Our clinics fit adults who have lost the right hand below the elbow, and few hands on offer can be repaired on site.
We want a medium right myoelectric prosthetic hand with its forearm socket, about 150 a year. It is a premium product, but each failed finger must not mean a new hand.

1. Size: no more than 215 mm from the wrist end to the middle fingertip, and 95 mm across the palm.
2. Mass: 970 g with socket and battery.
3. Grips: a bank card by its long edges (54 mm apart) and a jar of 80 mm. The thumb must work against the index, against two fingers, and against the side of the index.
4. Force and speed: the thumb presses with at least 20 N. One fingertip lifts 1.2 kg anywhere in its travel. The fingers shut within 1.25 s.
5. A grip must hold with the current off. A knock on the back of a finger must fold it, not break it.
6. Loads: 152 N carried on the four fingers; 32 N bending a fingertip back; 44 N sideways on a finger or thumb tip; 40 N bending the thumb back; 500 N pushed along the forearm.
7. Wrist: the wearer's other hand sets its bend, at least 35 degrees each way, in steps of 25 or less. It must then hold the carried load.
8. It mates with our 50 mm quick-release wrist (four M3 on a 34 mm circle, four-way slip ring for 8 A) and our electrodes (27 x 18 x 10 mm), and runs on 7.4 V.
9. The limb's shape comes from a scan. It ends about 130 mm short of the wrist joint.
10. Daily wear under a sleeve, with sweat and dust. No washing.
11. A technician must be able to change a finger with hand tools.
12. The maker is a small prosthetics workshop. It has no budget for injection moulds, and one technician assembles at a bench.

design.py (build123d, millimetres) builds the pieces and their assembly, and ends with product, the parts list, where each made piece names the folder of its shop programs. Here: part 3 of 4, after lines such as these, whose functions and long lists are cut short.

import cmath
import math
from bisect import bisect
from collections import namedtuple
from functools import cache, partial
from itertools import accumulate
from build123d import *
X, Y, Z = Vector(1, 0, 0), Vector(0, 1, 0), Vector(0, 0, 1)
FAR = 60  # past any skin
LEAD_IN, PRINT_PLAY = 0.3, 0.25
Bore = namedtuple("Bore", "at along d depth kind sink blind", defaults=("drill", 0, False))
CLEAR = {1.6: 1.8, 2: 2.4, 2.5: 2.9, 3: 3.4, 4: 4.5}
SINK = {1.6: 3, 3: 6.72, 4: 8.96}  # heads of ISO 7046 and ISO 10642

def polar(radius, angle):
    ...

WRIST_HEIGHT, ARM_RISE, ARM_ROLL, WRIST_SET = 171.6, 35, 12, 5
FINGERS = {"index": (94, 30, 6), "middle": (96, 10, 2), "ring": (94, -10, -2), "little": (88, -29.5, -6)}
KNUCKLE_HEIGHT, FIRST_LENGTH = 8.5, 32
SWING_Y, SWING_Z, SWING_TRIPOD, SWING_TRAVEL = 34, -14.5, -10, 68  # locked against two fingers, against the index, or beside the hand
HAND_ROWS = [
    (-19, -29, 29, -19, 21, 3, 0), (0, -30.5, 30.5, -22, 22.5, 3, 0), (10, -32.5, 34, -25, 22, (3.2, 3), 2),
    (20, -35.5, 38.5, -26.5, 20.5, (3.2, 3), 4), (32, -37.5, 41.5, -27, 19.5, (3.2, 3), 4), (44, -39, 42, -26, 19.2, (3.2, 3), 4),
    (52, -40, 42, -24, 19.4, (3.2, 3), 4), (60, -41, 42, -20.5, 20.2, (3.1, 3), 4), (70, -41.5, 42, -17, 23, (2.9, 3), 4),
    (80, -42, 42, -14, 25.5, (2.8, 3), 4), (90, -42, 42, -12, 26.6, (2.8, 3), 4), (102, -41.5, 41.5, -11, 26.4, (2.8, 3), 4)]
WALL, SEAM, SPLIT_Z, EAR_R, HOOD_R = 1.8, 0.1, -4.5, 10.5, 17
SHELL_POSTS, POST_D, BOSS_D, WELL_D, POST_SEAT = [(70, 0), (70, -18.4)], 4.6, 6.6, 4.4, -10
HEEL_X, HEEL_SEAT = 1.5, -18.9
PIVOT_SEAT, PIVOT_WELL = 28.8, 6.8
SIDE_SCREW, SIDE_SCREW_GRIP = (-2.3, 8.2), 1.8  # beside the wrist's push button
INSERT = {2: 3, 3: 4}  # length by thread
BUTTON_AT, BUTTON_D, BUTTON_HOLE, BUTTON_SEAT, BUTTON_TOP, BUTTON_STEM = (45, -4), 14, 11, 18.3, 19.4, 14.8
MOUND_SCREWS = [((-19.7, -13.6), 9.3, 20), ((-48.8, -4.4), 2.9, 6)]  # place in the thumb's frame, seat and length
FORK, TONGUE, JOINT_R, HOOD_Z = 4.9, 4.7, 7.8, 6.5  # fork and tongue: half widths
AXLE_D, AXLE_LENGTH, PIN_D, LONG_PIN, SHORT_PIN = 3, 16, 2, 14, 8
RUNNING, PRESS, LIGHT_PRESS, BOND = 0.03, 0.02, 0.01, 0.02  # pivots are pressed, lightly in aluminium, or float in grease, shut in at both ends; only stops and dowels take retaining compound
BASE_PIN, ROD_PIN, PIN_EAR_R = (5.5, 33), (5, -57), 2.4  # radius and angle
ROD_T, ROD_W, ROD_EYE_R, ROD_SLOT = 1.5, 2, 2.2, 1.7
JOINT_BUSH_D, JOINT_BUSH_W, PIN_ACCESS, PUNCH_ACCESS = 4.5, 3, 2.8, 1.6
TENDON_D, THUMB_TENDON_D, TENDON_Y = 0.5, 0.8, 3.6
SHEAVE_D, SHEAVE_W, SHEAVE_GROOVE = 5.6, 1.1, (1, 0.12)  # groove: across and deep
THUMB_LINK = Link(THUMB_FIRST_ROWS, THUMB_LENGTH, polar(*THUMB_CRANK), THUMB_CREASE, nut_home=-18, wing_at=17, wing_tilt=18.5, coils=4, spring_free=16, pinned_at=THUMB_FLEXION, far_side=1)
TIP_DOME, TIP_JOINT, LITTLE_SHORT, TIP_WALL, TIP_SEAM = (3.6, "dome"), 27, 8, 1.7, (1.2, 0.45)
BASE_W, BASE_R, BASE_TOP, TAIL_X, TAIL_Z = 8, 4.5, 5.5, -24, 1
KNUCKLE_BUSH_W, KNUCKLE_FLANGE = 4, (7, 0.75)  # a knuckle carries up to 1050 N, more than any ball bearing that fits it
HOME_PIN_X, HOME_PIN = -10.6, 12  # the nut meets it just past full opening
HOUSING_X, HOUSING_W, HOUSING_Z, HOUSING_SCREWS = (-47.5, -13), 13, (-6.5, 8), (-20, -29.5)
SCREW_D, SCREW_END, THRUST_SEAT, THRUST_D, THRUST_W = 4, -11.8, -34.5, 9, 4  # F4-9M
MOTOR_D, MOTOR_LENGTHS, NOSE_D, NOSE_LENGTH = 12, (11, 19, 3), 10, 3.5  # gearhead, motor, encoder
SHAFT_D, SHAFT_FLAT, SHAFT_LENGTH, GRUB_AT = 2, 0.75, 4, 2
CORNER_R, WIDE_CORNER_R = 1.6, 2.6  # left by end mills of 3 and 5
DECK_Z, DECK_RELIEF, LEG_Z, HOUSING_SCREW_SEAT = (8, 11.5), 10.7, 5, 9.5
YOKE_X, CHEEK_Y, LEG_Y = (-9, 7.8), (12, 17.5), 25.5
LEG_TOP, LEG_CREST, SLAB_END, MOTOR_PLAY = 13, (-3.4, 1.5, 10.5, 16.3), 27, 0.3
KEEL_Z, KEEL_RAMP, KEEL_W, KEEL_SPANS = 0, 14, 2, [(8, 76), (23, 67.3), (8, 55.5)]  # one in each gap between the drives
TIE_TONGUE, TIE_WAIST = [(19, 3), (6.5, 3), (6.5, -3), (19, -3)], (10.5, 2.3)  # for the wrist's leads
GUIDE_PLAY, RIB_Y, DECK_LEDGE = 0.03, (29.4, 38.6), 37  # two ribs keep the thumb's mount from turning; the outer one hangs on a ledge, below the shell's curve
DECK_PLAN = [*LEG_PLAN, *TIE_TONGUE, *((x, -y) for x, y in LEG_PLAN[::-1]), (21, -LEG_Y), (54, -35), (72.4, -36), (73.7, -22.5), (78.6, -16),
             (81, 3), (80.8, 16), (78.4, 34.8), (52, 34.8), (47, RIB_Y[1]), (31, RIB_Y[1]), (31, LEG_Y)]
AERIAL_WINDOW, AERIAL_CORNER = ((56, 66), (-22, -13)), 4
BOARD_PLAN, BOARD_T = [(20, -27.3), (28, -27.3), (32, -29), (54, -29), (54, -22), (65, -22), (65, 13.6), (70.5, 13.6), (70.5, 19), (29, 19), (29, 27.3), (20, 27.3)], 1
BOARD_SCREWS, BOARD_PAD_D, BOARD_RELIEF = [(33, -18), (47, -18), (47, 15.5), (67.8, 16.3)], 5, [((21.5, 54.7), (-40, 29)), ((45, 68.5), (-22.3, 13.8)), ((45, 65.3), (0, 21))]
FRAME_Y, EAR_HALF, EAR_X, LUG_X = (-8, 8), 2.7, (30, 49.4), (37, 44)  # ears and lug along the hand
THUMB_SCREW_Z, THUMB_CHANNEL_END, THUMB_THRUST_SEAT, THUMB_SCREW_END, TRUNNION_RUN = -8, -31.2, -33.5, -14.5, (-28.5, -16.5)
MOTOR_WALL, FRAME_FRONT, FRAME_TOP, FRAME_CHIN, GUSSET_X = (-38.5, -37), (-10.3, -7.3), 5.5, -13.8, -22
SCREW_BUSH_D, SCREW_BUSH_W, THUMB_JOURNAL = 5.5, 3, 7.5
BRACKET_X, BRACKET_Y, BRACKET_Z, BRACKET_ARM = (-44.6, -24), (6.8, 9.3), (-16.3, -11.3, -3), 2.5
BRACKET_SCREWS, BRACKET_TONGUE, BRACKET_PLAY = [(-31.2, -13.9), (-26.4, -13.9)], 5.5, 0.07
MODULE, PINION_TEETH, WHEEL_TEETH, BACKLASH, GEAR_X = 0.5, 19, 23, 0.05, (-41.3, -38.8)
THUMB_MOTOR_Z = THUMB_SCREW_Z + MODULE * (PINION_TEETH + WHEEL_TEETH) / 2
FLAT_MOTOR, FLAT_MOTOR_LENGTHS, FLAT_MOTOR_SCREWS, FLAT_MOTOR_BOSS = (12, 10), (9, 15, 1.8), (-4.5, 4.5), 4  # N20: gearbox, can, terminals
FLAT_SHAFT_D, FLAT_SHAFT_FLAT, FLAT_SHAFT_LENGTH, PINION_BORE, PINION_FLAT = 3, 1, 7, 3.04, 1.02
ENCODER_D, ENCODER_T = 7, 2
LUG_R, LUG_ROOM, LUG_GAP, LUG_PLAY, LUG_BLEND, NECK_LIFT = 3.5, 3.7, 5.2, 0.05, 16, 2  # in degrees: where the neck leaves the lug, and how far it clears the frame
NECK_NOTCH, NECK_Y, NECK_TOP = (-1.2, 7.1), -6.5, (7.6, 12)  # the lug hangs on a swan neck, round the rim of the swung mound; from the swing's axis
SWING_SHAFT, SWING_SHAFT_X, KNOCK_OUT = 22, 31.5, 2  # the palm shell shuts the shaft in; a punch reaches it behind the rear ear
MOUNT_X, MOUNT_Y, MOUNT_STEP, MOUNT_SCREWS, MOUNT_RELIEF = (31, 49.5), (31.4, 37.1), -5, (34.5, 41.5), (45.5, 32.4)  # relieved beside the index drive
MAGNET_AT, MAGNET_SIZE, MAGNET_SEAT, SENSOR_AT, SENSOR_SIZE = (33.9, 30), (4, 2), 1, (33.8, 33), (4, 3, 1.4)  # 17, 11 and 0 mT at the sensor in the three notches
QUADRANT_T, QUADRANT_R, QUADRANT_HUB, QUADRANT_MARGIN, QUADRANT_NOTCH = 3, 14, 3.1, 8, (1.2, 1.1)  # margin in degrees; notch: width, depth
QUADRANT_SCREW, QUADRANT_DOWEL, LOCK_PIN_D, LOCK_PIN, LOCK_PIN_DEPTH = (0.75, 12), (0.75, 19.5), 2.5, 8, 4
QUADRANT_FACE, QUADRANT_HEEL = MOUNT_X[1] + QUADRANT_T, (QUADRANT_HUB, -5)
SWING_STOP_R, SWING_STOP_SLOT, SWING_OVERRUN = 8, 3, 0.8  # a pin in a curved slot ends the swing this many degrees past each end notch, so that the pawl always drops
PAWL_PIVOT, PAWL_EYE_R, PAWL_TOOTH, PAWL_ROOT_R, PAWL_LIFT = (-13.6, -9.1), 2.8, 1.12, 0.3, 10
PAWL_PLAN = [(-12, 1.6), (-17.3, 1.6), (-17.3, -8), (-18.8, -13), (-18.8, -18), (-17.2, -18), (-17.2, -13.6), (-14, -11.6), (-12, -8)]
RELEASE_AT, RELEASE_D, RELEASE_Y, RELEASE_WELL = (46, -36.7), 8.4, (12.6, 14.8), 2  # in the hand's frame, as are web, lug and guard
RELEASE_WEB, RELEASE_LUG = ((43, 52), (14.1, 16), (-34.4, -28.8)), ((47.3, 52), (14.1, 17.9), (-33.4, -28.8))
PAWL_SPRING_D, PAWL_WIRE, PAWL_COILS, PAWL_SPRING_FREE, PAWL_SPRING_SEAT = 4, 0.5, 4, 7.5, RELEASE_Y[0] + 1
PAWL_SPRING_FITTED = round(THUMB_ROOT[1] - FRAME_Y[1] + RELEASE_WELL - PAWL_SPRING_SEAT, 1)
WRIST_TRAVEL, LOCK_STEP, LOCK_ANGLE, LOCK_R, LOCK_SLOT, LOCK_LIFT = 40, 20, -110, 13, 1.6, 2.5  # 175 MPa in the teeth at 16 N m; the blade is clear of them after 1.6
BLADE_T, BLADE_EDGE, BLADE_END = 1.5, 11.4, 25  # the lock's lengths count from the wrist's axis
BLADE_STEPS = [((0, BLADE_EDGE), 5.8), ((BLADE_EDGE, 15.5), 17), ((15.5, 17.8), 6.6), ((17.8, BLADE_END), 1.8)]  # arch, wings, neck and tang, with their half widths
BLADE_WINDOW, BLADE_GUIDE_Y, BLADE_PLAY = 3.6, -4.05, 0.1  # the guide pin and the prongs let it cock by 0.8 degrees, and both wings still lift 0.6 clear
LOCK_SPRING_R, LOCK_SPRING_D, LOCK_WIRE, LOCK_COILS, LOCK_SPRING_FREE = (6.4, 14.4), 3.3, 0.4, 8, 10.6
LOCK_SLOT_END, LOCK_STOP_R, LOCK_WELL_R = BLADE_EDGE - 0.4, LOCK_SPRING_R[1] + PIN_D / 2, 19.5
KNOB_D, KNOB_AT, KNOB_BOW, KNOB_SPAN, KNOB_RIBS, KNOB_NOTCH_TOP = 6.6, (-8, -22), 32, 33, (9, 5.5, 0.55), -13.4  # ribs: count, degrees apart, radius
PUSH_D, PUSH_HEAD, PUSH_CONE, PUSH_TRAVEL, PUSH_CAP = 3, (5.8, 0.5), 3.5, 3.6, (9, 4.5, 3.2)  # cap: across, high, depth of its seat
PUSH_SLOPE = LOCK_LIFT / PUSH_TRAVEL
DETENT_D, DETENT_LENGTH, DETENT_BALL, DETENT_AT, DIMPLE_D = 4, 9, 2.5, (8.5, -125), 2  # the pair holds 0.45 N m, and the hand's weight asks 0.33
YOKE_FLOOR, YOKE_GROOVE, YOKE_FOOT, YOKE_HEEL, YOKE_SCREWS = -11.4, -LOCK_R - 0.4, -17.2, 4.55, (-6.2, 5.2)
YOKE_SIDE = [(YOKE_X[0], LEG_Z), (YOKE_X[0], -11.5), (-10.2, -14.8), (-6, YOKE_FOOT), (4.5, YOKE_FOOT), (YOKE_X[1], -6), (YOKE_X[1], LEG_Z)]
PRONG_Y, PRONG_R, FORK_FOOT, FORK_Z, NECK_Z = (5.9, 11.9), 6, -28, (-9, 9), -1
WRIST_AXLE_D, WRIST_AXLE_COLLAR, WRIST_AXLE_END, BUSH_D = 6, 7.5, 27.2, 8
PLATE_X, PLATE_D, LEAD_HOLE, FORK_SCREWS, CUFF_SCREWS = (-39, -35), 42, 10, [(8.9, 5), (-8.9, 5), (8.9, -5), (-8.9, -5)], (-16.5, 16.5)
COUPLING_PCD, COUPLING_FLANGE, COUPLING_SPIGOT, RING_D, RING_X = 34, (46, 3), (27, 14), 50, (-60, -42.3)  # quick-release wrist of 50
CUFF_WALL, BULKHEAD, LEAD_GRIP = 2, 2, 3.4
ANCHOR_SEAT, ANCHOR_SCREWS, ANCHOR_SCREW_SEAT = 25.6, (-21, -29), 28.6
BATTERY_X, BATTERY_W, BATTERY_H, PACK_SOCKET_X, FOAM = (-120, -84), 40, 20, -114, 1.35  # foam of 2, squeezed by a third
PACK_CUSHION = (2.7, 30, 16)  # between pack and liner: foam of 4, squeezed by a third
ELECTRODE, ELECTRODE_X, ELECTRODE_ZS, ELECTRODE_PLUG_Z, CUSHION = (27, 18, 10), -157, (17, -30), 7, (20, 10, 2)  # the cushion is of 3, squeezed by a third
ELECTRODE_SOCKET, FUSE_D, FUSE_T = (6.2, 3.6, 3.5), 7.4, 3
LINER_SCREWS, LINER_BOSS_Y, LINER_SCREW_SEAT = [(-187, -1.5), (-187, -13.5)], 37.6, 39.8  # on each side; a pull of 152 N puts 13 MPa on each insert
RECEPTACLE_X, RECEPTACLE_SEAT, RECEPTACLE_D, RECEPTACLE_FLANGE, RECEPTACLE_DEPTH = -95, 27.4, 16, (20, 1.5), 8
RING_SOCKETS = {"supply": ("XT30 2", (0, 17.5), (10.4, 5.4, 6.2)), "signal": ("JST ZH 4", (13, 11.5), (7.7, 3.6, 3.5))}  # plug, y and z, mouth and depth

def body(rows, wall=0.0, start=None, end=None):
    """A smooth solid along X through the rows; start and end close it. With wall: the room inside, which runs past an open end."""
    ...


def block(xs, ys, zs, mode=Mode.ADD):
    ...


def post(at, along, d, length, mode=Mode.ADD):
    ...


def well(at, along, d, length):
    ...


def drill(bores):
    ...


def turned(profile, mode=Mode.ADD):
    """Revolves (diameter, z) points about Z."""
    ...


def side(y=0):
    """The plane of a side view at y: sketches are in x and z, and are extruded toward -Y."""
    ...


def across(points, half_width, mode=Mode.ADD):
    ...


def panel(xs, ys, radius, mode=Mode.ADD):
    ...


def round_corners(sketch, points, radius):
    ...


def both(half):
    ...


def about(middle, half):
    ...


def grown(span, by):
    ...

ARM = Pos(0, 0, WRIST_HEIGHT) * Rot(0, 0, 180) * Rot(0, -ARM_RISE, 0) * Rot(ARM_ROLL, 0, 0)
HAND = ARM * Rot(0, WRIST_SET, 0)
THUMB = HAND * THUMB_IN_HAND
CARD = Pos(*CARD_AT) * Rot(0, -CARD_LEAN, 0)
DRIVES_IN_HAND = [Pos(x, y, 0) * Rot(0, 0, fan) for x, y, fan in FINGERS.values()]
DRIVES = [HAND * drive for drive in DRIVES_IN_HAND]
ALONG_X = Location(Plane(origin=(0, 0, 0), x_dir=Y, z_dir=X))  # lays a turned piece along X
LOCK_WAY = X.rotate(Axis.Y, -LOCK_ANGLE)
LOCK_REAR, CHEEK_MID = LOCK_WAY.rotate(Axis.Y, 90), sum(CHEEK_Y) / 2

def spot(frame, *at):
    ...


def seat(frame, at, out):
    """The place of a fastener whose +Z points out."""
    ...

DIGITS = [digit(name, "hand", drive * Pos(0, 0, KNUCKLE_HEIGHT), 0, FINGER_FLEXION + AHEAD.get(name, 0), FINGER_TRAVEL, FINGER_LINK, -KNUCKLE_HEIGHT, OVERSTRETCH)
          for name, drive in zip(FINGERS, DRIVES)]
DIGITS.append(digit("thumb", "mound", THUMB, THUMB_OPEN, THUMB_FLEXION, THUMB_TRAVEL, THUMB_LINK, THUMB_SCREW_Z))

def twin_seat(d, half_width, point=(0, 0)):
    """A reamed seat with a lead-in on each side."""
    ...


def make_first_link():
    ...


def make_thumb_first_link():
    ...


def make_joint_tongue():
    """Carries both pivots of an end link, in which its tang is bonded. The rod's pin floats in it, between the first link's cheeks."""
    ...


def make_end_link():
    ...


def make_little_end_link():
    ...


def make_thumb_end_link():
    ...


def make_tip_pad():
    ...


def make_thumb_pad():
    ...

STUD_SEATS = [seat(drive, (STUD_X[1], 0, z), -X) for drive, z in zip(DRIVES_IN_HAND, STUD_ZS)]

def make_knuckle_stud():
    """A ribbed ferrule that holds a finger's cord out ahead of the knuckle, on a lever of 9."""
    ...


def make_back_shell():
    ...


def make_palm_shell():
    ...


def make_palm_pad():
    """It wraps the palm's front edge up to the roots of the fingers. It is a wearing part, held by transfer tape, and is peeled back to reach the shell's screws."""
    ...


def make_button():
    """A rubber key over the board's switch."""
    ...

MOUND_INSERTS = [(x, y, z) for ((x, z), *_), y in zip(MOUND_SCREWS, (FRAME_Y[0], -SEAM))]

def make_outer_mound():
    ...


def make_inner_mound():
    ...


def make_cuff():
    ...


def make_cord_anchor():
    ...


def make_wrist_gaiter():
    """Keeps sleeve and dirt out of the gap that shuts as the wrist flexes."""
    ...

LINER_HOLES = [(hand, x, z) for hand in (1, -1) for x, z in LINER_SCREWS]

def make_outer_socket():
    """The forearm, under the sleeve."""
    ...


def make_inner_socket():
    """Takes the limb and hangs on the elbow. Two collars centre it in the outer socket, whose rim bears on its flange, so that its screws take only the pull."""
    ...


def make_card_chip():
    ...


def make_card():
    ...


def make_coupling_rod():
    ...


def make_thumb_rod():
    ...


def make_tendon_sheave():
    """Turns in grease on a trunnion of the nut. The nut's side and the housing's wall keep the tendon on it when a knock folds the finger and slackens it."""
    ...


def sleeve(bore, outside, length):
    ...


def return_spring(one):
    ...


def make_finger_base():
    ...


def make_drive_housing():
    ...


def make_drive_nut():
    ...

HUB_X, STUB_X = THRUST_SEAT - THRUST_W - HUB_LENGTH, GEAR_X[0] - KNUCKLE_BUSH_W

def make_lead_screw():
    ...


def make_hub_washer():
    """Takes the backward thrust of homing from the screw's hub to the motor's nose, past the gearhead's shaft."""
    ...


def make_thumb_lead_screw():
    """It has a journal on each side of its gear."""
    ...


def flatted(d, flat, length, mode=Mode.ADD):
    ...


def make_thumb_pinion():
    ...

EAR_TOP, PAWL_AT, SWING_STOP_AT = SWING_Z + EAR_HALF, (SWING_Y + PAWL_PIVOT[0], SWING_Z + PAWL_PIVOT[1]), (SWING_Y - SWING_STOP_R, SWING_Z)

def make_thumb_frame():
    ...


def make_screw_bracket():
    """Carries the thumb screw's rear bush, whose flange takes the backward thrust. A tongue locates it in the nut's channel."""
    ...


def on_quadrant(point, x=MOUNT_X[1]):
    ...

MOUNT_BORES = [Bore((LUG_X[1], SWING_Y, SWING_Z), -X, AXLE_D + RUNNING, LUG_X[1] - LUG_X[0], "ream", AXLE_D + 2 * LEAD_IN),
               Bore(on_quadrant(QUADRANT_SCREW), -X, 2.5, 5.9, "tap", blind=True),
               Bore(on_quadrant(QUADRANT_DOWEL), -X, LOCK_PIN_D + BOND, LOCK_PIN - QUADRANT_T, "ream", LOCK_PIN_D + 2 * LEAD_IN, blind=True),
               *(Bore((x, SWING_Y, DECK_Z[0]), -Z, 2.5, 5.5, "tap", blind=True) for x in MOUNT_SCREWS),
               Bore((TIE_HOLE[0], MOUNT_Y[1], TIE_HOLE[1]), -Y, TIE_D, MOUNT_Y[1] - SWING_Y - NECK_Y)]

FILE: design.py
def make_thumb_mount():
    """Hangs the swing's lug under the deck, and carries the quadrant."""
    (inner, outer), top = (y - SWING_Y for y in MOUNT_Y), DECK_Z[0] - SWING_Z
    roof = NECK_NOTCH[1] + CORNER_R
    throat, chin = (Vector(y, EAR_HALF).rotate(Axis.Z, SWING_TRIPOD - NECK_LIFT) for y in (-LUG_R, NECK_Y - 0.5))
    with BuildPart() as mount:
        with BuildSketch(Plane(origin=(MOUNT_X[0], SWING_Y, SWING_Z), x_dir=Y, z_dir=X)) as outline:
            Polygon(polar(LUG_R, LUG_BLEND), polar(LUG_ROOM + 0.3, 45), (NECK_NOTCH[0] - 0.9, NECK_NOTCH[1] - 1.3),
                    (NECK_NOTCH[0], roof), (outer, roof), (outer, top), (inner, top), (inner, NECK_TOP[1]), (NECK_Y, NECK_TOP[0]), chin, throat, polar(LUG_R, 180 + SWING_TRIPOD), align=None)
            round_corners(outline, [(inner, NECK_TOP[1]), (throat.X, throat.Y)], CORNER_R)
            with Locations(NECK_NOTCH):
                Circle(CORNER_R, mode=Mode.SUBTRACT)
            Circle(LUG_R)
        extrude(amount=MOUNT_X[1] - MOUNT_X[0])
        for xs in ((0, LUG_X[0]), (LUG_X[1], FAR)):
            block(xs, both(FAR), (-FAR, MOUNT_STEP), Mode.SUBTRACT)
        block((MOUNT_RELIEF[0], FAR), (0, MOUNT_RELIEF[1]), both(FAR), Mode.SUBTRACT)
        drill(MOUNT_BORES)
    return mount.part


SWING_NOTCHES, SWING_STOPS = (SWING_TRIPOD, 0, SWING_TRAVEL), grown((SWING_TRIPOD, SWING_TRAVEL), SWING_OVERRUN)
QUADRANT_BORES = [Bore((*at, QUADRANT_T), -Z, d, QUADRANT_T, kind) for at, d, kind in (
    ((0, 0), AXLE_D + RUNNING, "ream"), (QUADRANT_DOWEL, LOCK_PIN_D + RUNNING, "ream"), (QUADRANT_SCREW, 2.7, "drill"))]

def make_swing_quadrant(notches=SWING_NOTCHES):
    """Fast to the mount, on the swing's shaft and a dowel, with a notch for each place of the thumb and a slot for its stop."""
    (width, depth), step, top = QUADRANT_NOTCH, HOUSING_Z[0] - SWING_Z - 0.2, DECK_Z[0] - SWING_Z - 0.3
    inner, (first, last) = MOUNT_RELIEF[1] - SWING_Y, grown((180 + SWING_TRIPOD, 180 + SWING_TRAVEL), QUADRANT_MARGIN)
    start, end = grown(SWING_STOPS, -math.degrees((SWING_STOP_SLOT - LOCK_PIN_D) / 2 / SWING_STOP_R))
    with BuildPart() as quadrant:
        with BuildSketch() as outline:
            Circle(QUADRANT_R)
            Polygon(*(polar(FAR, angle) for angle in (first, last)), polar(QUADRANT_R, last), QUADRANT_HEEL, (0, 0), align=None, mode=Mode.INTERSECT)
            Polygon((0, 0), QUADRANT_HEEL, (QUADRANT_HUB, top), (inner, top), (inner, step - 0.4), polar(QUADRANT_R, first), align=None)
            round_corners(outline, [(QUADRANT_HUB, top), (inner, top), (inner, step), QUADRANT_HEEL], 1)
            with BuildLine():
                track = CenterArc((0, 0), SWING_STOP_R, 180 + start, end - start)
            SlotArc(track, SWING_STOP_SLOT, mode=Mode.SUBTRACT)
        extrude(amount=QUADRANT_T)
        for angle in notches:
            with Locations(Rot(0, 0, 180 + angle)):
                block((QUADRANT_R - depth, FAR), both(width / 2), both(FAR), Mode.SUBTRACT)
        drill(QUADRANT_BORES)
    return quadrant.part


PAWL_BORES = [Bore((*PAWL_PIVOT, QUADRANT_T), -Z, LOCK_PIN_D + RUNNING, QUADRANT_T, "ream")]


def make_swing_pawl(tooth=PAWL_TOOTH):
    """Its pivot lies on the tangent at its tooth, so that no load lifts it."""
    with BuildPart() as pawl:
        with BuildSketch() as outline:
            Polygon(*PAWL_PLAN, align=None)
            fillet(outline.vertices(), 0.6)
            with Locations(PAWL_PIVOT):
                Circle(PAWL_EYE_R)
            Circle(QUADRANT_R + PAWL_ROOT_R, mode=Mode.SUBTRACT)
            fillet(outline.vertices().sort_by(Axis.X)[-1], 1.2)
            panel((-QUADRANT_R - 1, QUADRANT_NOTCH[1] - QUADRANT_R), both(tooth / 2), 0.15)
            round_corners(outline, [(-QUADRANT_R - PAWL_ROOT_R, y) for y in both(tooth / 2)], PAWL_ROOT_R)
        extrude(amount=QUADRANT_T)
        drill(PAWL_BORES)
    return pawl.part


def make_swing_release():
    """A key on the pawl's tail, sunk in the mound's inner face: a fingertip of the hand that takes hold of the thumb presses it."""
    (x, z), (face, back) = RELEASE_AT, RELEASE_Y
    (near, end), (far, _) = PAWL_PLAN[4:6]
    with BuildPart() as key:
        post((x, face, z), Y, RELEASE_D, back - face)
        fillet(key.edges().sort_by(Axis.Y)[0], 1)
        block((x + 2, FAR), (RELEASE_WEB[1][0], FAR), both(FAR), Mode.SUBTRACT)  # room for the thumb's heel
        block(*RELEASE_WEB)
        block(*RELEASE_LUG)
        well((x, PAWL_SPRING_SEAT, z), Y, PAWL_SPRING_D + 0.5, FAR)
        block((MOUNT_X[1], FAR), grown((SWING_Y + near, SWING_Y + far), 0.1), (SWING_Z + end, 0), Mode.SUBTRACT)
    return key.part


def make_pawl_spring():
    return sleeve(PAWL_SPRING_D - 2 * PAWL_WIRE, PAWL_SPRING_D, PAWL_SPRING_FITTED)


# ======== Chassis and wrist ========

def deck_bore(x, y, d, kind="drill", sink=0, top=DECK_Z[1], bottom=DECK_Z[0]):
    return Bore((x, y, top), -Z, d, top - bottom, kind, sink)


LEG_SIDE = list(zip(LEG_CREST, (DECK_Z[1], LEG_TOP, LEG_TOP, DECK_Z[1])))
CRADLE_X = HOUSING_X[0] - sum(MOTOR_LENGTHS) + 1
MOUNT_SLOT = grown(MOUNT_Y, GUIDE_PLAY)
YOKE_HOLES = [(x, y, z) for x, z in zip(YOKE_SCREWS, (DECK_Z[1], LEG_TOP)) for y in both(CHEEK_MID)]
FINGER_HOLES, HOUSING_HOLES = ([tuple(spot(drive, x, 0, 0))[:2] for drive in DRIVES_IN_HAND] for x in HOUSING_SCREWS)
CHASSIS_BORES = [
    *(deck_bore(*at, CLEAR[3]) for at in FINGER_HOLES),
    *(deck_bore(*at, 6, "flat", bottom=HOUSING_SCREW_SEAT) for at in HOUSING_HOLES),
    *(deck_bore(*at, CLEAR[3], top=HOUSING_SCREW_SEAT) for at in HOUSING_HOLES),
    *(deck_bore(x, SWING_Y, CLEAR[2.5]) for x in MOUNT_SCREWS),
    *(deck_bore(x, y, CLEAR[2.5], top=z, bottom=LEG_Z) for x, y, z in YOKE_HOLES),
    *(deck_bore(*at, CLEAR[2] + 2 * PRINT_PLAY) for at in SHELL_POSTS),
    *(Bore((*at, DECK_Z[1]), -Z, 2, 4, "tap", blind=True) for at in BOARD_SCREWS),
    Bore((SIDE_SCREW[0], -LEG_Y, SIDE_SCREW[1]), Y, 2, 5, "tap", blind=True)]


def keel_y(gap, x):
    """Midway between two neighbouring drives."""
    return sum(y + (x - knuckle) * math.tan(math.radians(fan)) for knuckle, y, fan in list(FINGERS.values())[gap:gap + 2]) / 2


def keel(gap):
    rear, front = KEEL_SPANS[gap]
    with BuildPart() as rib:
        with BuildSketch(Plane.XY.offset(KEEL_Z)):
            Polygon(*[(x, keel_y(gap, x) - hand * KEEL_W / 2) for hand in (1, -1) for x in (rear, front)[::hand]], align=None)
        extrude(amount=DECK_Z[0] - KEEL_Z)
        across([(rear, LEG_Z), (0, KEEL_Z), (rear + KEEL_RAMP, KEEL_Z)], FAR, Mode.SUBTRACT)
    return rib.part


def make_chassis():
    """Three keels carry the hand's load to two wide legs on the yoke."""
    with BuildPart() as cradle:
        with BuildSketch():
            SlotCenterPoint((FAR / 2, 0), (0, 0), MOTOR_D)
            split(bisect_by=Plane.XZ)
        revolve(axis=Axis.X)
    with BuildPart() as chassis:
        with BuildSketch(Plane.XY.offset(LEG_Z)) as plan:
            Polygon(*DECK_PLAN, align=None)
            fillet(plan.vertices(), WIDE_CORNER_R)
            panel(*AERIAL_WINDOW, AERIAL_CORNER, Mode.SUBTRACT)
            with Locations(*((TIE_WAIST[0], y) for y in both(TIE_WAIST[1] + WIDE_CORNER_R))):
                Circle(WIDE_CORNER_R, mode=Mode.SUBTRACT)
        extrude(amount=LEG_TOP - LEG_Z)
        across([(-FAR, DECK_Z[1]), *LEG_SIDE, (2 * FAR, DECK_Z[1]), (0, FAR)], FAR, Mode.SUBTRACT)
        block(both(FAR), both(CHEEK_Y[0]), (DECK_Z[1], FAR), Mode.SUBTRACT)
        block((SLAB_END, 2 * FAR), (-FAR, RIB_Y[0]), (0, DECK_Z[0]), Mode.SUBTRACT)
        block((MOUNT_RELIEF[0], 2 * FAR), both(FAR), (0, DECK_Z[0]), Mode.SUBTRACT)
        with BuildSketch(Plane.YZ):  # slot for the thumb's mount
            inner, outer = MOUNT_SLOT
            Polygon((inner, DECK_Z[0]), (inner, LEG_Z + LEAD_IN), (inner - LEAD_IN, LEG_Z), (outer + LEAD_IN, LEG_Z), (outer, LEG_Z + LEAD_IN), (outer, DECK_Z[0]), align=None)
        extrude(amount=FAR, mode=Mode.SUBTRACT)
        block(both(FAR), (DECK_LEDGE, FAR), (KNUCKLE_HEIGHT + TAIL_Z, FAR), Mode.SUBTRACT)
        with Locations(*(drive * Pos(CRADLE_X, 0, MOTOR_PLAY) for drive in DRIVES_IN_HAND)):  # room for the motors
            add(cradle.part, mode=Mode.SUBTRACT)
        add([keel(gap) for gap in range(len(KEEL_SPANS))])
        with BuildSketch(Plane.XY.offset(DECK_RELIEF)):  # relief under the board
            for relief in BOARD_RELIEF:
                panel(*relief, WIDE_CORNER_R)
            with Locations(*BOARD_SCREWS):
                Circle(BOARD_PAD_D / 2, mode=Mode.SUBTRACT)
        extrude(amount=FAR, mode=Mode.SUBTRACT)
        with BuildSketch(Plane.XY.offset(KNUCKLE_HEIGHT + TAIL_Z)), Locations(*DRIVES_IN_HAND):  # guides for the finger bases
            panel((TAIL_X - CORNER_R, 0), both(BASE_W / 2 + GUIDE_PLAY), CORNER_R)
        extrude(amount=FAR, mode=Mode.SUBTRACT)
        drill(CHASSIS_BORES)
    return chassis.part


def make_main_board():
    with BuildPart() as board:
        with BuildSketch():
            Polygon(*BOARD_PLAN, align=None)
            with Locations(*BOARD_SCREWS):
                Circle(1.1, mode=Mode.SUBTRACT)
        extrude(amount=BOARD_T)
    return board.part


LOCK_STOPS = [LOCK_WAY * LOCK_STOP_R + LOCK_REAR * YOKE_HEEL + Y * y for y in (0, BLADE_GUIDE_Y)]  # they go in dry, and a drop of compound in the far end of each hole holds them
YOKE_BORES = [
    *twin_seat(WRIST_AXLE_D, CHEEK_Y[1]),
    *(Bore((x, y, LEG_Z), -Z, 2.5, 6.4, "tap", blind=True) for x, y, _ in YOKE_HOLES),
    *(Bore((HEEL_X, y, YOKE_FOOT), Z, 2, 5, "tap", blind=True) for y in both(CHEEK_MID)),
    *(Bore((polar(*DETENT_AT)[0], hand * CHEEK_Y[1], polar(*DETENT_AT)[1]), -hand * Y, DETENT_D, CHEEK_Y[1] - CHEEK_Y[0], "tap") for hand in (1, -1)),
    Bore(LOCK_WAY * LOCK_WELL_R, -LOCK_WAY, LOCK_SPRING_D + 0.3, LOCK_WELL_R - LOCK_SLOT_END),
    *(Bore(at, -LOCK_REAR, PIN_D + BOND, 2 * SHORT_PIN, "ream") for at in LOCK_STOPS)]  # right through, so that the pins can be driven out


def make_wrist_yoke():
    with BuildPart() as yoke:
        with BuildSketch(side()) as outline:
            Polygon(*YOKE_SIDE, align=None)
            round_corners(outline, YOKE_SIDE[1:2], 2 * WIDE_CORNER_R)
        extrude(amount=CHEEK_Y[1], both=True)
        block(both(FAR), both(CHEEK_Y[0]), (YOKE_FLOOR, FAR), Mode.SUBTRACT)
        for hand in (-1, 1):
            block(both(FAR), (hand * (PRONG_Y[0] - 0.3), hand * CHEEK_Y[0]), (YOKE_GROOVE, 0), Mode.SUBTRACT)
        with Locations(Rot(0, -LOCK_ANGLE, 0)):  # guide for the lock's blade
            block((LOCK_SLOT_END, FAR), both(FAR), both(LOCK_SLOT / 2), Mode.SUBTRACT)
        drill(YOKE_BORES)
    return yoke.part


def make_lock_blade():
    """Drops into a notch of both prongs. The spring sits on a tab in its window; tab and window's end meet the stop pin. A ramp lies on the push rod's cone.
    Its arch slides between the prongs, right up to where the cone pushes it aside, and a slot on a second pin keeps it from cocking."""
    head_r, ramp_y, run, arch = PUSH_HEAD[0] / 2 + RUNNING, PUSH_HEAD[1] - PRONG_Y[0], PUSH_TRAVEL + 0.3, BLADE_STEPS[0][1]
    crown = head_r - PUSH_SLOPE * run
    with BuildPart() as blade:
        with BuildSketch() as outline:
            edge = [(r, half) for span, half in BLADE_STEPS for r in span][1:]
            Polygon(*[(r, -half) for r, half in edge], *edge[::-1], (crown, arch), (crown, ramp_y + run), (head_r + PUSH_SLOPE * (arch + ramp_y), -arch), align=None)
            fillet(outline.vertices(), 0.2)
            panel((LOCK_SPRING_R[0], LOCK_STOP_R + PIN_D / 2), both(BLADE_WINDOW / 2), 0.2, Mode.SUBTRACT)
            panel((LOCK_SPRING_R[0] - 1, LOCK_SPRING_R[1] - LOCK_LIFT), both(BLADE_T / 2), 0.3)
            with Locations((LOCK_STOP_R - LOCK_LIFT / 2, BLADE_GUIDE_Y)):
                SlotCenterToCenter(LOCK_LIFT, PIN_D + 2 * BLADE_PLAY, mode=Mode.SUBTRACT)
        extrude(amount=BLADE_T)
    return blade.part


def make_lock_spring():
    return sleeve(LOCK_SPRING_D - 2 * LOCK_WIRE, LOCK_SPRING_D, LOCK_SPRING_R[1] - LOCK_SPRING_R[0])


def make_lock_knob():
    """A ribbed bow that carries the bead of the hand's rim on round the heel."""
    count, apart, groove = KNOB_RIBS
    centre = Pos(KNOB_AT[0], 0, KNOB_AT[1] + KNOB_BOW)
    with BuildPart() as knob:
        with Locations(centre * Rot(0, -90, 0)):
            Torus(KNOB_BOW, KNOB_D / 2)
        block(both(FAR), both(KNOB_SPAN / 2), (-FAR, 0), Mode.INTERSECT)
        with Locations(*(centre * Rot(apart * (k - (count - 1) / 2), 0, 0) * Pos(0, 0, -KNOB_BOW) * Rot(90, 0, 90) for k in range(count))):
            Torus(KNOB_D / 2 + 0.1, groove, mode=Mode.SUBTRACT)
        add(body(HAND_ROWS, WALL / 2), mode=Mode.SUBTRACT)
        with Locations(Rot(0, -LOCK_ANGLE, 0)):
            block((0, BLADE_END), both(BLADE_STEPS[-1][1] + PRINT_PLAY), both(BLADE_T / 2 + PRINT_PLAY), Mode.SUBTRACT)
    return knob.part


NOTCHES = [LOCK_ANGLE - WRIST_SET + angle for angle in range(-WRIST_TRAVEL, WRIST_TRAVEL + 1, LOCK_STEP)]
FORK_BORES = [
    *twin_seat(BUSH_D, PRONG_Y[1]),
    *(Bore((x, hand * PRONG_Y[1], z), -hand * Y, DIMPLE_D, 0.8, blind=True) for hand in (1, -1) for x, z in (polar(DETENT_AT[0], angle + DETENT_AT[1] - LOCK_ANGLE) for angle in NOTCHES)),
    Bore((PLATE_X[1], 0, 0), X, LEAD_HOLE, FORK_FOOT - PLATE_X[1]),
    *(Bore((PLATE_X[1], y, z), X, 3, 7, "tap", blind=True) for y, z in FORK_SCREWS)]


def make_wrist_fork():
    neck = [(FORK_FOOT + 3, NECK_Z), (-math.sqrt(LOCK_R ** 2 - NECK_Z ** 2), NECK_Z)]
    with BuildPart() as fork:
        with BuildSketch(side()) as outline:
            Circle(LOCK_R)
            Polygon((-FAR, 0), (-FAR, -FAR), polar(FAR, -64), polar(LOCK_R, -64), (PRONG_R, 0), align=None, mode=Mode.INTERSECT)  # the lock's sector
            Circle(PRONG_R)
            Polygon((PLATE_X[1], FORK_Z[0]), (FORK_FOOT - 1.5, FORK_Z[0]), (neck[0][0], FORK_Z[0] + 2.2), neck[0], (0, NECK_Z), (0, PRONG_R),
                    (FORK_FOOT, FORK_Z[1]), (PLATE_X[1], FORK_Z[1]), align=None)
            round_corners(outline, neck, WIDE_CORNER_R)
            for angle in NOTCHES:
                SlotCenterPoint(polar(LOCK_R - 0.5, angle), polar(BLADE_EDGE, angle), LOCK_SLOT, mode=Mode.SUBTRACT)
        extrude(amount=PRONG_Y[1], both=True)
        block((FORK_FOOT, FAR), both(PRONG_Y[0]), both(FAR), Mode.SUBTRACT)
        drill(FORK_BORES)
    return fork.part


COUPLING_HOLES = [polar(COUPLING_PCD / 2, angle) for angle in range(45, 360, 90)]
PLATE_T = PLATE_X[1] - PLATE_X[0]
PLATE_BORES = [
    *(Bore((*at, 0), Z, 3, PLATE_T, "tap") for at in COUPLING_HOLES),
    *(Bore((*at, 0), Z, CLEAR[3], PLATE_T, sink=SINK[3]) for at in FORK_SCREWS),
    *(Bore((y, 0, 0), Z, 2.5, PLATE_T, "tap") for y in CUFF_SCREWS)]
PLATE_OUTLINE = [(PLATE_D, 0), (PLATE_D, PLATE_T - 0.5), (PLATE_D - 1, PLATE_T)]


def make_wrist_plate():
    with BuildPart() as plate:
        turned([(LEAD_HOLE, 0), *PLATE_OUTLINE, (LEAD_HOLE, PLATE_T)])
        drill(PLATE_BORES)
    return plate.part


AXLE_STEPS = [WRIST_AXLE_END - y for y in (CHEEK_Y[1], CHEEK_Y[0], PRONG_Y[0])]
WRIST_AXLE_OUTLINE = [  # collar, press seat in the yoke, journal
    (WRIST_AXLE_COLLAR, 0), (WRIST_AXLE_COLLAR, AXLE_STEPS[0]), (WRIST_AXLE_D + RUNNING, AXLE_STEPS[0]), (WRIST_AXLE_D + RUNNING, AXLE_STEPS[1] - 0.1),
    (WRIST_AXLE_D - RUNNING, AXLE_STEPS[1]), (WRIST_AXLE_D - RUNNING, AXLE_STEPS[2] - 0.5), (WRIST_AXLE_D - 0.6, AXLE_STEPS[2])]
WRIST_AXLE_BORES = [Bore((0, 0, 0), Z, 3, 5.5, "tap", blind=True)]
HOLLOW_AXLE_BORES = [Bore((0, 0, AXLE_STEPS[2]), -Z, PUSH_D, AXLE_STEPS[2], "ream", PUSH_D + 2 * LEAD_IN)]


def wrist_axle(bores):
    with BuildPart() as axle:
        turned([(0, 0), *WRIST_AXLE_OUTLINE, (0, AXLE_STEPS[2])])
        drill(bores)
    return axle.part


def make_wrist_axle():
    return wrist_axle(WRIST_AXLE_BORES)


def make_hollow_axle():
    return wrist_axle(HOLLOW_AXLE_BORES)


PUSH_SHANK = AXLE_STEPS[2] + PUSH_TRAVEL + PUSH_CAP[2]
PUSH_OUTLINE = [(PUSH_HEAD[0] - 2 * PUSH_SLOPE * PUSH_CONE, 0), (PUSH_HEAD[0], PUSH_CONE), (PUSH_HEAD[0], PUSH_CONE + PUSH_HEAD[1]),
                *((PUSH_D - d, PUSH_CONE + PUSH_HEAD[1] + z) for d, z in ((0.05, 0), (0.05, PUSH_SHANK - LEAD_IN), (2 * LEAD_IN, PUSH_SHANK)))]


def make_push_rod():
    """Pushed in through the hollow axle, its cone lifts the lock's blade, at any angle of the wrist."""
    with BuildPart() as rod:
        turned([(0, 0), *PUSH_OUTLINE, (0, PUSH_OUTLINE[-1][1])])
    return rod.part


def make_push_cap():
    d, height, depth = PUSH_CAP
    with BuildPart() as cap:
        post((0, 0, 0), Z, d, height)
        fillet(cap.edges().sort_by(Axis.Z)[-1], 1.2)
        well((0, 0, 0), Z, PUSH_D + PRINT_PLAY, depth)
    return cap.part


# ======== Bought parts ========

def screw(standard, d, length):
    """The bearing face, or the top of a sunk head, lies on z = 0."""
    head = {"ISO4762": [(d, 0), (1.5 * d + 0.8 + 0.2 * (d >= 3), 0), (1.5 * d + 0.8 + 0.2 * (d >= 3), d)],
            "ISO7380": [(d, 0), (1.9 * d, 0), (1.9 * d, 0.08 * d), (1.5 * d, 0.35 * d), (0.77 * d, 0.55 * d)],
            "ISO4026": [(d, 0)]}.get(standard) or [(d, (d - SINK[d]) / 2), (SINK[d], 0)]
    top = head[-1][1]
    with BuildPart() as part:
        turned([(0, -length), (0.76 * d, -length), (d, 0.12 * d - length), *head, (0, top)])
        with BuildSketch(Plane.XY.offset(top)):
            RegularPolygon(d * {"ISO4762": 0.38, "ISO4026": 0.24}.get(standard, 0.32), 6, major_radius=False)
        extrude(amount=-0.4 * d, mode=Mode.SUBTRACT)
    return part.part


def dowel(d, length):
    with BuildPart() as pin:
        post((0, 0, 0), Z, d, length)
        chamfer(pin.edges().filter_by(GeomType.CIRCLE), d / 10)
    return pin.part


def make_knuckle_bush():
    (flange_d, flange), bore = KNUCKLE_FLANGE, AXLE_D + RUNNING
    with BuildPart() as bush:
        turned([(bore, 0), (flange_d, 0), (flange_d, flange), (JOINT_BUSH_D, flange), (JOINT_BUSH_D, KNUCKLE_BUSH_W), (bore, KNUCKLE_BUSH_W)])
    return bush.part


def make_thrust_race():
    """The housing washer with the caged balls."""
    with BuildPart() as race:
        turned([(SCREW_D + 0.2, 1.2), (THRUST_D - 0.6, 1.2), (THRUST_D - 0.6, THRUST_W - 1.2), (THRUST_D, THRUST_W - 1.2), (THRUST_D, THRUST_W), (SCREW_D + 0.2, THRUST_W)])
    return race.part


def make_finger_motor():
    gearhead, can, encoder = accumulate(MOTOR_LENGTHS)
    with BuildPart() as motor:
        turned([(0, -encoder), (MOTOR_D - 1, -encoder), (MOTOR_D - 1, -can), (MOTOR_D - 0.2, -can), (MOTOR_D - 0.2, -gearhead), (MOTOR_D, -gearhead), (MOTOR_D, 0),
                (NOSE_D, 0), (NOSE_D, NOSE_LENGTH), (SHAFT_D + 0.05, NOSE_LENGTH), (SHAFT_D + 0.05, 0), (0, 0)])
    return motor.part


def motor_shaft(d, flat, hidden, length):
    with BuildPart() as shaft:
        flatted(d, flat, hidden + length)
        post((0, 0, 0), Z, d, hidden)
    return shaft.part


def make_thumb_motor():
    (width, height), (gearbox, can, terminals) = FLAT_MOTOR, accumulate(FLAT_MOTOR_LENGTHS)
    with BuildPart() as motor:
        post((0, 0, 0), -Z, width, can)
        block(both(FAR), both(height / 2), (-can, 0), Mode.INTERSECT)
        block(both(width / 2), both(height / 2), (-gearbox, 0))
        post((0, 0, 0), -Z, height - 1, terminals)
        post((0, 0, 0), Z, FLAT_MOTOR_BOSS, 0.8)
        well((0, 0, -NOSE_LENGTH), Z, FLAT_SHAFT_D + 0.05, FAR)
        for x in FLAT_MOTOR_SCREWS:
            well((x, 0, 0), -Z, 1.6, 2.2)
    return motor.part


def make_detent_body():
    with BuildPart() as plunger:
        post((0, 0, 0), -Z, DETENT_D, DETENT_LENGTH)
        chamfer(plunger.edges().filter_by(GeomType.CIRCLE), 0.3)
        well((0, 0, 0), -Z, DETENT_BALL + 0.06, 0.6 * DETENT_LENGTH)
        block(both(FAR), both(0.3), (-FAR, 0.7 - DETENT_LENGTH), Mode.SUBTRACT)
    return plunger.part


def make_detent_ball():
    with BuildPart() as ball:
        Sphere(DETENT_BALL / 2)
    return ball.part


def make_wrist_coupling():
    """The hand's half of the quick-release wrist; its face lies on z = 0."""
    (flange_d, flange), (spigot_d, spigot) = COUPLING_FLANGE, COUPLING_SPIGOT
    with BuildPart() as coupling:
        turned([(0, 0), (flange_d, 0), (flange_d, -flange), (spigot_d, -flange), (spigot_d, 1 - flange - spigot), (spigot_d - 2, -flange - spigot), (0, -flange - spigot)])
        drill([Bore((*at, -flange), Z, CLEAR[3], flange, sink=SINK[3]) for at in COUPLING_HOLES])
    return coupling.part


def make_socket_ring():
    rear, front, floor = RING_X[0] - PLATE_X[0], RING_X[1] - PLATE_X[0], -COUPLING_FLANGE[1] - COUPLING_SPIGOT[1]
    with BuildPart() as ring:
        turned([(0, rear), (RING_D, rear), (RING_D, front), (COUPLING_SPIGOT[0] + 0.1, front), (COUPLING_SPIGOT[0] + 0.1, floor), (0, floor)])
        for _, (y, z), (width, height, depth) in RING_SOCKETS.values():
            block(about(y, width / 2), about(z, height / 2), (rear, rear + depth), Mode.SUBTRACT)
    return ring.part


def make_battery():
    with BuildPart() as pack:
        block(BATTERY_X, both(BATTERY_W / 2), both(BATTERY_H / 2))
        fillet(pack.edges().filter_by(Axis.X), 1.5)
        width, height, depth = RING_SOCKETS["supply"][2]
        block(about(PACK_SOCKET_X, height / 2), both(width / 2), (BATTERY_H / 2 - depth, FAR), Mode.SUBTRACT)  # XT30 socket
    return pack.part


def make_battery_foam():
    """Stuck round the pack's edges."""
    with BuildPart() as foam:
        block(grown(BATTERY_X, FOAM), both(BATTERY_W / 2 + FOAM), both(BATTERY_H / 2 + FOAM))
        add(make_battery(), mode=Mode.SUBTRACT)
        block(BATTERY_X, both(BATTERY_W / 2 - 5), both(FAR), Mode.SUBTRACT)
    return foam.part


def make_electrode():
    """Its three contacts lie on z = 0 and face -Z."""
    length, width, height = ELECTRODE
    with BuildPart() as electrode:
        block(both(length / 2), both(width / 2), (0.6, height))
        fillet(electrode.edges().filter_by(Axis.X).group_by(Axis.Z)[-1], 3)
        for x in (-length / 3, 0, length / 3):
            block(about(x, 2), both(width / 3), (0, 0.6))
        wide, high, deep = ELECTRODE_SOCKET
        block((length / 2 - deep, FAR), both(wide / 2), about(ELECTRODE_PLUG_Z, high / 2), Mode.SUBTRACT)  # JST ZH socket
    return electrode.part


def make_electrode_foam():
    """An elastic mount, stuck round the electrode."""
    length, width, height = ELECTRODE
    with BuildPart() as foam:
        with BuildSketch(Plane.XY.offset(0.6)):
            Rectangle(length + 2 * FOAM, width + 2 * FOAM)
            Rectangle(length, width, mode=Mode.SUBTRACT)
        extrude(amount=0.4 * height)
    return foam.part


def make_receptacle():
    flange_d, flange = RECEPTACLE_FLANGE
    with BuildPart() as receptacle:
        turned([(0, -RECEPTACLE_DEPTH), (RECEPTACLE_D, -RECEPTACLE_DEPTH), (RECEPTACLE_D, 0), (flange_d, 0), (flange_d - 1, flange), (13, flange), (12, 0.5), (7, 0.5), (6, flange), (0, flange)])
    return receptacle.part


# ======== Fasteners: standard, and the place of each copy ========

def on_pin(frame, point, half_length, hand=1):
    """Starts beside a pivot and points across it."""
    return frame * Pos(point[0], hand * half_length, point[1]) * Rot(hand * 90, 0, 0)


def along(frame, x, z=0):
    return frame * Pos(x, 0, z) * ALONG_X


FASTENERS = {
    "Knuckle axle": ("ISO8734", AXLE_D, AXLE_LENGTH, [on_pin(d.first, (0, 0), AXLE_LENGTH / 2) for d in DIGITS]),
    "Middle axle": ("ISO8734", AXLE_D, AXLE_LENGTH, [on_pin(d.end, (0, 0), AXLE_LENGTH / 2) for d in DIGITS]),
    "Crank pin": ("ISO8734", PIN_D, LONG_PIN, [on_pin(DIGITS[-1].first, THUMB_LINK.tendon_at, LONG_PIN / 2)]),
    "Base pin": ("ISO8734", PIN_D, SHORT_PIN, [on_pin(d.rod, (0, 0), SHORT_PIN / 2) for d in DIGITS]),
    "Rod pin": ("ISO8734", PIN_D, SHORT_PIN, [on_pin(d.end, polar(*ROD_PIN), SHORT_PIN / 2) for d in DIGITS]),
    "Home pin": ("ISO8734", PIN_D, HOME_PIN, [seat(drive, (HOME_PIN_X, 0, KNUCKLE_HEIGHT + BASE_TOP), -Z) for drive in DRIVES]),
    "Swing shaft": ("ISO8734", AXLE_D, SWING_SHAFT, [seat(HAND, on_quadrant((0, 0), SWING_SHAFT_X), X)]),
    "Lock pin": ("ISO8734", LOCK_PIN_D, LOCK_PIN, [seat(HAND, on_quadrant(QUADRANT_DOWEL, QUADRANT_FACE), -X), seat(HAND, (EAR_X[1] - LOCK_PIN_DEPTH, *PAWL_AT), X)]),
    "Swing stop": ("ISO8734", LOCK_PIN_D, LOCK_PIN, [seat(HAND, (QUADRANT_FACE, *SWING_STOP_AT), -X)]),
    "Finger screw": ("ISO10642", 3, 10, [seat(drive, (HOUSING_SCREWS[0], 0, KNUCKLE_HEIGHT + BASE_TOP), Z) for drive in DRIVES]),
    "Housing screw": ("ISO7380", 3, 5, [seat(drive, (HOUSING_SCREWS[1], 0, HOUSING_SCREW_SEAT), Z) for drive in DRIVES]),
    "Hub set screw": ("ISO4026", 2, 3, [seat(drive, (HUB_X + GRUB_AT, SHAFT_FLAT + 3, 0), Y) for drive in DRIVES]),
    "Mount screw": ("ISO7380", 2.5, 8, [seat(HAND, (x, SWING_Y, DECK_Z[1]), Z) for x in MOUNT_SCREWS]),
    "Quadrant screw": ("ISO7380", 2.5, 8, [seat(HAND, on_quadrant(QUADRANT_SCREW, QUADRANT_FACE), X)]),
    "Bracket screw": ("ISO4762", 2, 6, [seat(THUMB, (x, BRACKET_Y[1], z), Y) for x, z in BRACKET_SCREWS]),
    "Motor screw": ("ISO7046", 1.6, 3, [seat(THUMB, (MOTOR_WALL[0], y, THUMB_MOTOR_Z), -X) for y in FLAT_MOTOR_SCREWS]),
    **{name: ("ISO4762", 2, length, [seat(THUMB, (x, head, z), Y)]) for name, ((x, z), head, length) in zip(("Mound screw", "Seam screw"), MOUND_SCREWS)},
    "Lock stop": ("ISO8734", PIN_D, SHORT_PIN, [seat(HAND, at, -LOCK_REAR) for at in LOCK_STOPS]),

    "Yoke screw": ("ISO7380", 2.5, 12, [seat(HAND, at, Z) for at in YOKE_HOLES]),
    "Board screw": ("ISO4762", 2, 4, [seat(HAND, (*at, DECK_Z[1] + BOARD_T), Z) for at in BOARD_SCREWS]),
    "Shell screw": ("ISO4762", 2, 25, [seat(HAND, (*at, POST_SEAT), -Z) for at in SHELL_POSTS]),
    "Heel screw": ("ISO4762", 2, 6, [seat(HAND, (HEEL_X, y, HEEL_SEAT), -Z) for y in both(CHEEK_MID)]),
    "Pivot screw": ("ISO7380", 3, 6, [seat(HAND, (0, PIVOT_SEAT, 0), Y)]),
    "Side screw": ("ISO4762", 2, 6, [seat(HAND, (SIDE_SCREW[0], -LEG_Y - SIDE_SCREW_GRIP, SIDE_SCREW[1]), -Y)]),
    "Fork screw": ("ISO10642", 3, 10, [seat(ARM, (PLATE_X[0], *at), -X) for at in FORK_SCREWS]),
    "Coupling screw": ("ISO10642", 3, 6, [seat(ARM, (PLATE_X[0] - COUPLING_FLANGE[1], *at), -X) for at in COUPLING_HOLES]),
    "Cuff screw": ("ISO7380", 2.5, 5, [seat(ARM, (PLATE_X[1] + BULKHEAD, y, 0), X) for y in CUFF_SCREWS]),
    "Anchor screw": ("ISO4762", 2, 6, [seat(ARM, (x, 0, ANCHOR_SCREW_SEAT), Z) for x in ANCHOR_SCREWS]),
    "Socket screw": ("ISO7380", 3, 6, [seat(ARM, (x, hand * LINER_SCREW_SEAT, z), hand * Y) for hand, x, z in LINER_HOLES]),
    "Shell insert": ("INSERT", 2, INSERT[2], [seat(HAND, (*at, DECK_Z[1]), -Z) for at in SHELL_POSTS]),
    "Mound insert": ("INSERT", 2, INSERT[2], [seat(THUMB, at, Y) for at in MOUND_INSERTS]),
    "Cuff insert": ("INSERT", 2, INSERT[2], [seat(ARM, (x, 0, ANCHOR_SEAT), Z) for x in ANCHOR_SCREWS]),
    "Socket insert": ("INSERT", 3, INSERT[3], [seat(ARM, (x, hand * LINER_BOSS_Y, z), hand * Y) for hand, x, z in LINER_HOLES])}


def fasteners(name):
    standard, d, length, places = FASTENERS[name]
    part = dowel(d, length) if standard == "ISO8734" else sleeve(d, d + 1, -length) if standard == "INSERT" else screw(standard, d, length)
    return placed(part, places)


def placed(part, places):
    return [place * part for place in places]


if __name__ == "__main__":
    *fingers, thumb = DIGITS
    thrust_seats = [*(along(drive, THRUST_SEAT - THRUST_W) for drive in DRIVES), along(THUMB, THUMB_THRUST_SEAT - THRUST_W, THUMB_SCREW_Z)]
    thumb_motor_seat = along(THUMB, MOTOR_WALL[1], THUMB_MOTOR_Z) * Rot(180, 0, 0)
    electrode_seats = [ARM * Pos(ELECTRODE_X, 0, z) * Rot(turn, 0, 0) for z, turn in zip(ELECTRODE_ZS, (0, 180))]
    spring_seats = [along(d.spring, 0) for d in DIGITS]
    lock = HAND * Rot(0, -LOCK_ANGLE, 0)
    detent_seats = [on_pin(HAND, polar(*DETENT_AT), CHEEK_Y[0], hand) for hand in (1, -1)]
    ball_rise = math.sqrt(DETENT_BALL ** 2 - DIMPLE_D ** 2) / 2
    quadrant_seat = HAND * Pos(*on_quadrant((0, 0))) * ALONG_X
    release_seat = seat(HAND, (RELEASE_AT[0], PAWL_SPRING_SEAT, RELEASE_AT[1]), Y)
    encoder_x = MOTOR_WALL[1] - FLAT_SHAFT_LENGTH + ENCODER_T / 2
    encoder_seat = THUMB * Pos(BRACKET_X[0] + BRACKET_ARM / 2, 0, BRACKET_Z[2] + SENSOR_SIZE[2] / 2) * Rot(0, 0, -90)
    assembly = Compound(children=[
        ARM * make_outer_socket(),  # Outer socket-1
        ARM * make_inner_socket(),  # Inner socket-1
        along(ARM, PLATE_X[0]) * make_socket_ring(),  # Socket ring-1
        ARM * make_battery(),  # Battery-1
        ARM * make_battery_foam(),  # Battery foam-1
        ARM * Pos(BATTERY_X[0] - FOAM - PACK_CUSHION[0] / 2, 0, 0) * Box(*PACK_CUSHION),  # Battery cushion-1
        ARM * Pos(RECEPTACLE_X, 0, RECEPTACLE_SEAT) * make_receptacle(),  # Charging receptacle-1
        *placed(make_electrode(), electrode_seats),  # Electrode
        *placed(make_electrode_foam(), electrode_seats),  # Electrode foam
        *placed(Box(*CUSHION), [place * Pos(0, 0, ELECTRODE[2] + CUSHION[2] / 2) for place in electrode_seats]),  # Electrode cushion
        ARM * Pos(RECEPTACLE_X, 0, RECEPTACLE_SEAT - RECEPTACLE_DEPTH) * sleeve(0, FUSE_D, -FUSE_T),  # Electrode fuse-1
        along(ARM, PLATE_X[0]) * make_wrist_coupling(),  # Wrist coupling-1
        along(ARM, PLATE_X[0]) * make_wrist_plate(),  # Wrist plate-1
        ARM * make_wrist_fork(),  # Wrist fork-1
        along(ARM, PLATE_X[0]) * sleeve(LEAD_GRIP, LEAD_HOLE, FORK_FOOT - PLATE_X[0] + 1),  # Cable bush-1
        ARM * make_cuff(),  # Cuff-1
        ARM * make_cord_anchor(),  # Cord anchor-1
        ARM * make_wrist_gaiter(),  # Wrist gaiter-1
        *placed(sleeve(WRIST_AXLE_D, BUSH_D, PRONG_Y[1] - PRONG_Y[0]), [on_pin(ARM, (0, 0), PRONG_Y[1], hand) for hand in (1, -1)]),  # Wrist bush
        on_pin(HAND, (0, 0), WRIST_AXLE_END) * make_wrist_axle(),  # Wrist axle-1
        on_pin(HAND, (0, 0), WRIST_AXLE_END, -1) * make_hollow_axle(),  # Hollow axle-1
        on_pin(HAND, (0, 0), PUSH_CONE + PUSH_HEAD[1] - PRONG_Y[0]) * make_push_rod(),  # Push rod-1
        on_pin(HAND, (0, 0), -WRIST_AXLE_END - PUSH_TRAVEL) * make_push_cap(),  # Push cap-1
        *placed(make_detent_body(), detent_seats),  # Detent body
        *placed(make_detent_ball(), [on_pin(HAND, polar(*DETENT_AT), PRONG_Y[1] + ball_rise, hand) for hand in (1, -1)]),  # Detent ball
        HAND * make_wrist_yoke(),  # Wrist yoke-1
        lock * Pos(0, 0, -BLADE_T / 2) * make_lock_blade(),  # Lock blade-1
        along(lock, LOCK_SPRING_R[0]) * make_lock_spring(),  # Lock spring-1
        HAND * make_lock_knob(),  # Lock knob-1
        HAND * make_chassis(),  # Chassis-1
        HAND * Pos(0, 0, DECK_Z[1]) * make_main_board(),  # Main board-1
        HAND * make_back_shell(),  # Back shell-1
        *placed(make_knuckle_stud(), [HAND * place for place in STUD_SEATS]),  # Knuckle stud
        HAND * Pos(*BUTTON_AT) * make_button(),  # Button-1
        HAND * make_palm_shell(),  # Palm shell-1
        HAND * make_palm_pad(),  # Palm pad-1
        *placed(make_drive_housing(), DRIVES),  # Drive housing
        *placed(make_finger_motor(), [along(drive, HOUSING_X[0]) for drive in DRIVES]),  # Finger motor
        *placed(motor_shaft(SHAFT_D, SHAFT_FLAT, NOSE_LENGTH, SHAFT_LENGTH), [along(drive, HOUSING_X[0]) for drive in DRIVES]),  # Finger motor shaft
        *placed(make_lead_screw(), [along(drive, HUB_X) for drive in DRIVES]),  # Lead screw
        *placed(make_hub_washer(), [along(drive, HOUSING_X[0] + NOSE_LENGTH) for drive in DRIVES]),  # Hub washer
        *placed(make_thrust_race(), thrust_seats),  # Thrust race
        *placed(sleeve(SCREW_D, THRUST_D - 0.2, 1.2), thrust_seats),  # Thrust washer
        *placed(make_drive_nut(), [d.nut for d in DIGITS]),  # Drive nut
        *placed(make_tendon_sheave(), [on_pin(d.nut, (0, 0), TENDON_Y + SHEAVE_W / 2, hand) for d in fingers for hand in (1, -1)]),  # Tendon sheave
        *placed(make_finger_base(), [d.root for d in fingers]),  # Finger base
        *placed(make_knuckle_bush(), [on_pin(d.root, (0, 0), BASE_W / 2 + KNUCKLE_FLANGE[1], hand) for d in DIGITS for hand in (1, -1)]),  # Knuckle bush
        *placed(make_first_link(), [d.first for d in fingers]),  # First link
        *placed(make_coupling_rod(), [on_pin(d.rod, (0, 0), ROD_T / 2) for d in fingers]),  # Coupling rod
        *placed(make_end_link(), [d.end for d in fingers[:3]]),  # End link
        fingers[3].end * make_little_end_link(),  # Little end link-1
        *placed(make_joint_tongue(), [d.end for d in DIGITS]),  # Joint tongue
        *placed(sleeve(AXLE_D + RUNNING, JOINT_BUSH_D, JOINT_BUSH_W), [on_pin(d.end, (0, 0), TONGUE, hand) for d in DIGITS for hand in (1, -1)]),  # Joint bush
        *placed(make_tip_pad(), [d.end * Pos(-LITTLE_SHORT * (d.name == "little"), 0, 0) for d in fingers]),  # Tip pad
        *placed(return_spring(fingers[0]), spring_seats[:4]),  # Return spring
        HAND * make_thumb_mount(),  # Thumb mount-1
        HAND * Pos(*SENSOR_AT, MOUNT_STEP - SENSOR_SIZE[2] / 2) * Box(*SENSOR_SIZE),  # Swing sensor-1
        THUMB * make_thumb_frame(),  # Thumb frame-1
        seat(HAND, (*MAGNET_AT, EAR_TOP - MAGNET_SEAT), Z) * sleeve(0, *MAGNET_SIZE),  # Swing magnet-1
        quadrant_seat * make_swing_quadrant(),  # Swing quadrant-1
        quadrant_seat * make_swing_pawl(),  # Swing pawl-1
        HAND * make_swing_release(),  # Swing release-1
        release_seat * make_pawl_spring(),  # Pawl spring-1
        THUMB * make_screw_bracket(),  # Screw bracket-1
        along(THUMB, THUMB_THRUST_SEAT, THUMB_SCREW_Z) * sleeve(SCREW_D + RUNNING, SCREW_BUSH_D, SCREW_BUSH_W),  # Front screw bush-1
        seat(THUMB, (BRACKET_X[0] + BRACKET_ARM + KNUCKLE_FLANGE[1], 0, THUMB_SCREW_Z), -X) * make_knuckle_bush(),  # Rear screw bush-1
        along(THUMB, encoder_x - ENCODER_T / 2, THUMB_MOTOR_Z) * sleeve(PINION_BORE, ENCODER_D, ENCODER_T),  # Encoder ring-1
        encoder_seat * Box(*SENSOR_SIZE),  # Encoder sensor-1
        thumb_motor_seat * make_thumb_motor(),  # Thumb motor-1
        thumb_motor_seat * Pos(0, 0, -NOSE_LENGTH) * motor_shaft(FLAT_SHAFT_D, FLAT_SHAFT_FLAT, NOSE_LENGTH, FLAT_SHAFT_LENGTH),  # Thumb motor shaft-1
        along(THUMB, GEAR_X[0], THUMB_MOTOR_Z) * make_thumb_pinion(),  # Thumb pinion-1
        along(THUMB, STUB_X, THUMB_SCREW_Z) * Rot(0, 0, 180) * make_thumb_lead_screw(),  # Thumb lead screw-1
        HAND * make_outer_mound(),  # Outer mound-1
        HAND * make_inner_mound(),  # Inner mound-1
        thumb.first * make_thumb_first_link(),  # Thumb first link-1
        on_pin(thumb.rod, (0, 0), ROD_T / 2) * make_thumb_rod(),  # Thumb rod-1
        thumb.end * make_thumb_end_link(),  # Thumb end link-1
        thumb.end * make_thumb_pad(),  # Thumb pad-1
        spring_seats[4] * return_spring(thumb),  # Thumb spring-1
        CARD * make_card(),  # Card-1
        CARD * make_card_chip(),  # Card chip-1
        *fasteners("Knuckle axle"),  # Knuckle axle
        *fasteners("Middle axle"),  # Middle axle
        *fasteners("Crank pin"),  # Crank pin
        *fasteners("Base pin"),  # Base pin
        *fasteners("Rod pin"),  # Rod pin
        *fasteners("Home pin"),  # Home pin
        *fasteners("Swing shaft"),  # Swing shaft
        *fasteners("Finger screw"),  # Finger screw
        *fasteners("Housing screw"),  # Housing screw
        *fasteners("Hub set screw"),  # Hub set screw
        *fasteners("Mount screw"),  # Mount screw
        *fasteners("Lock pin"),  # Lock pin
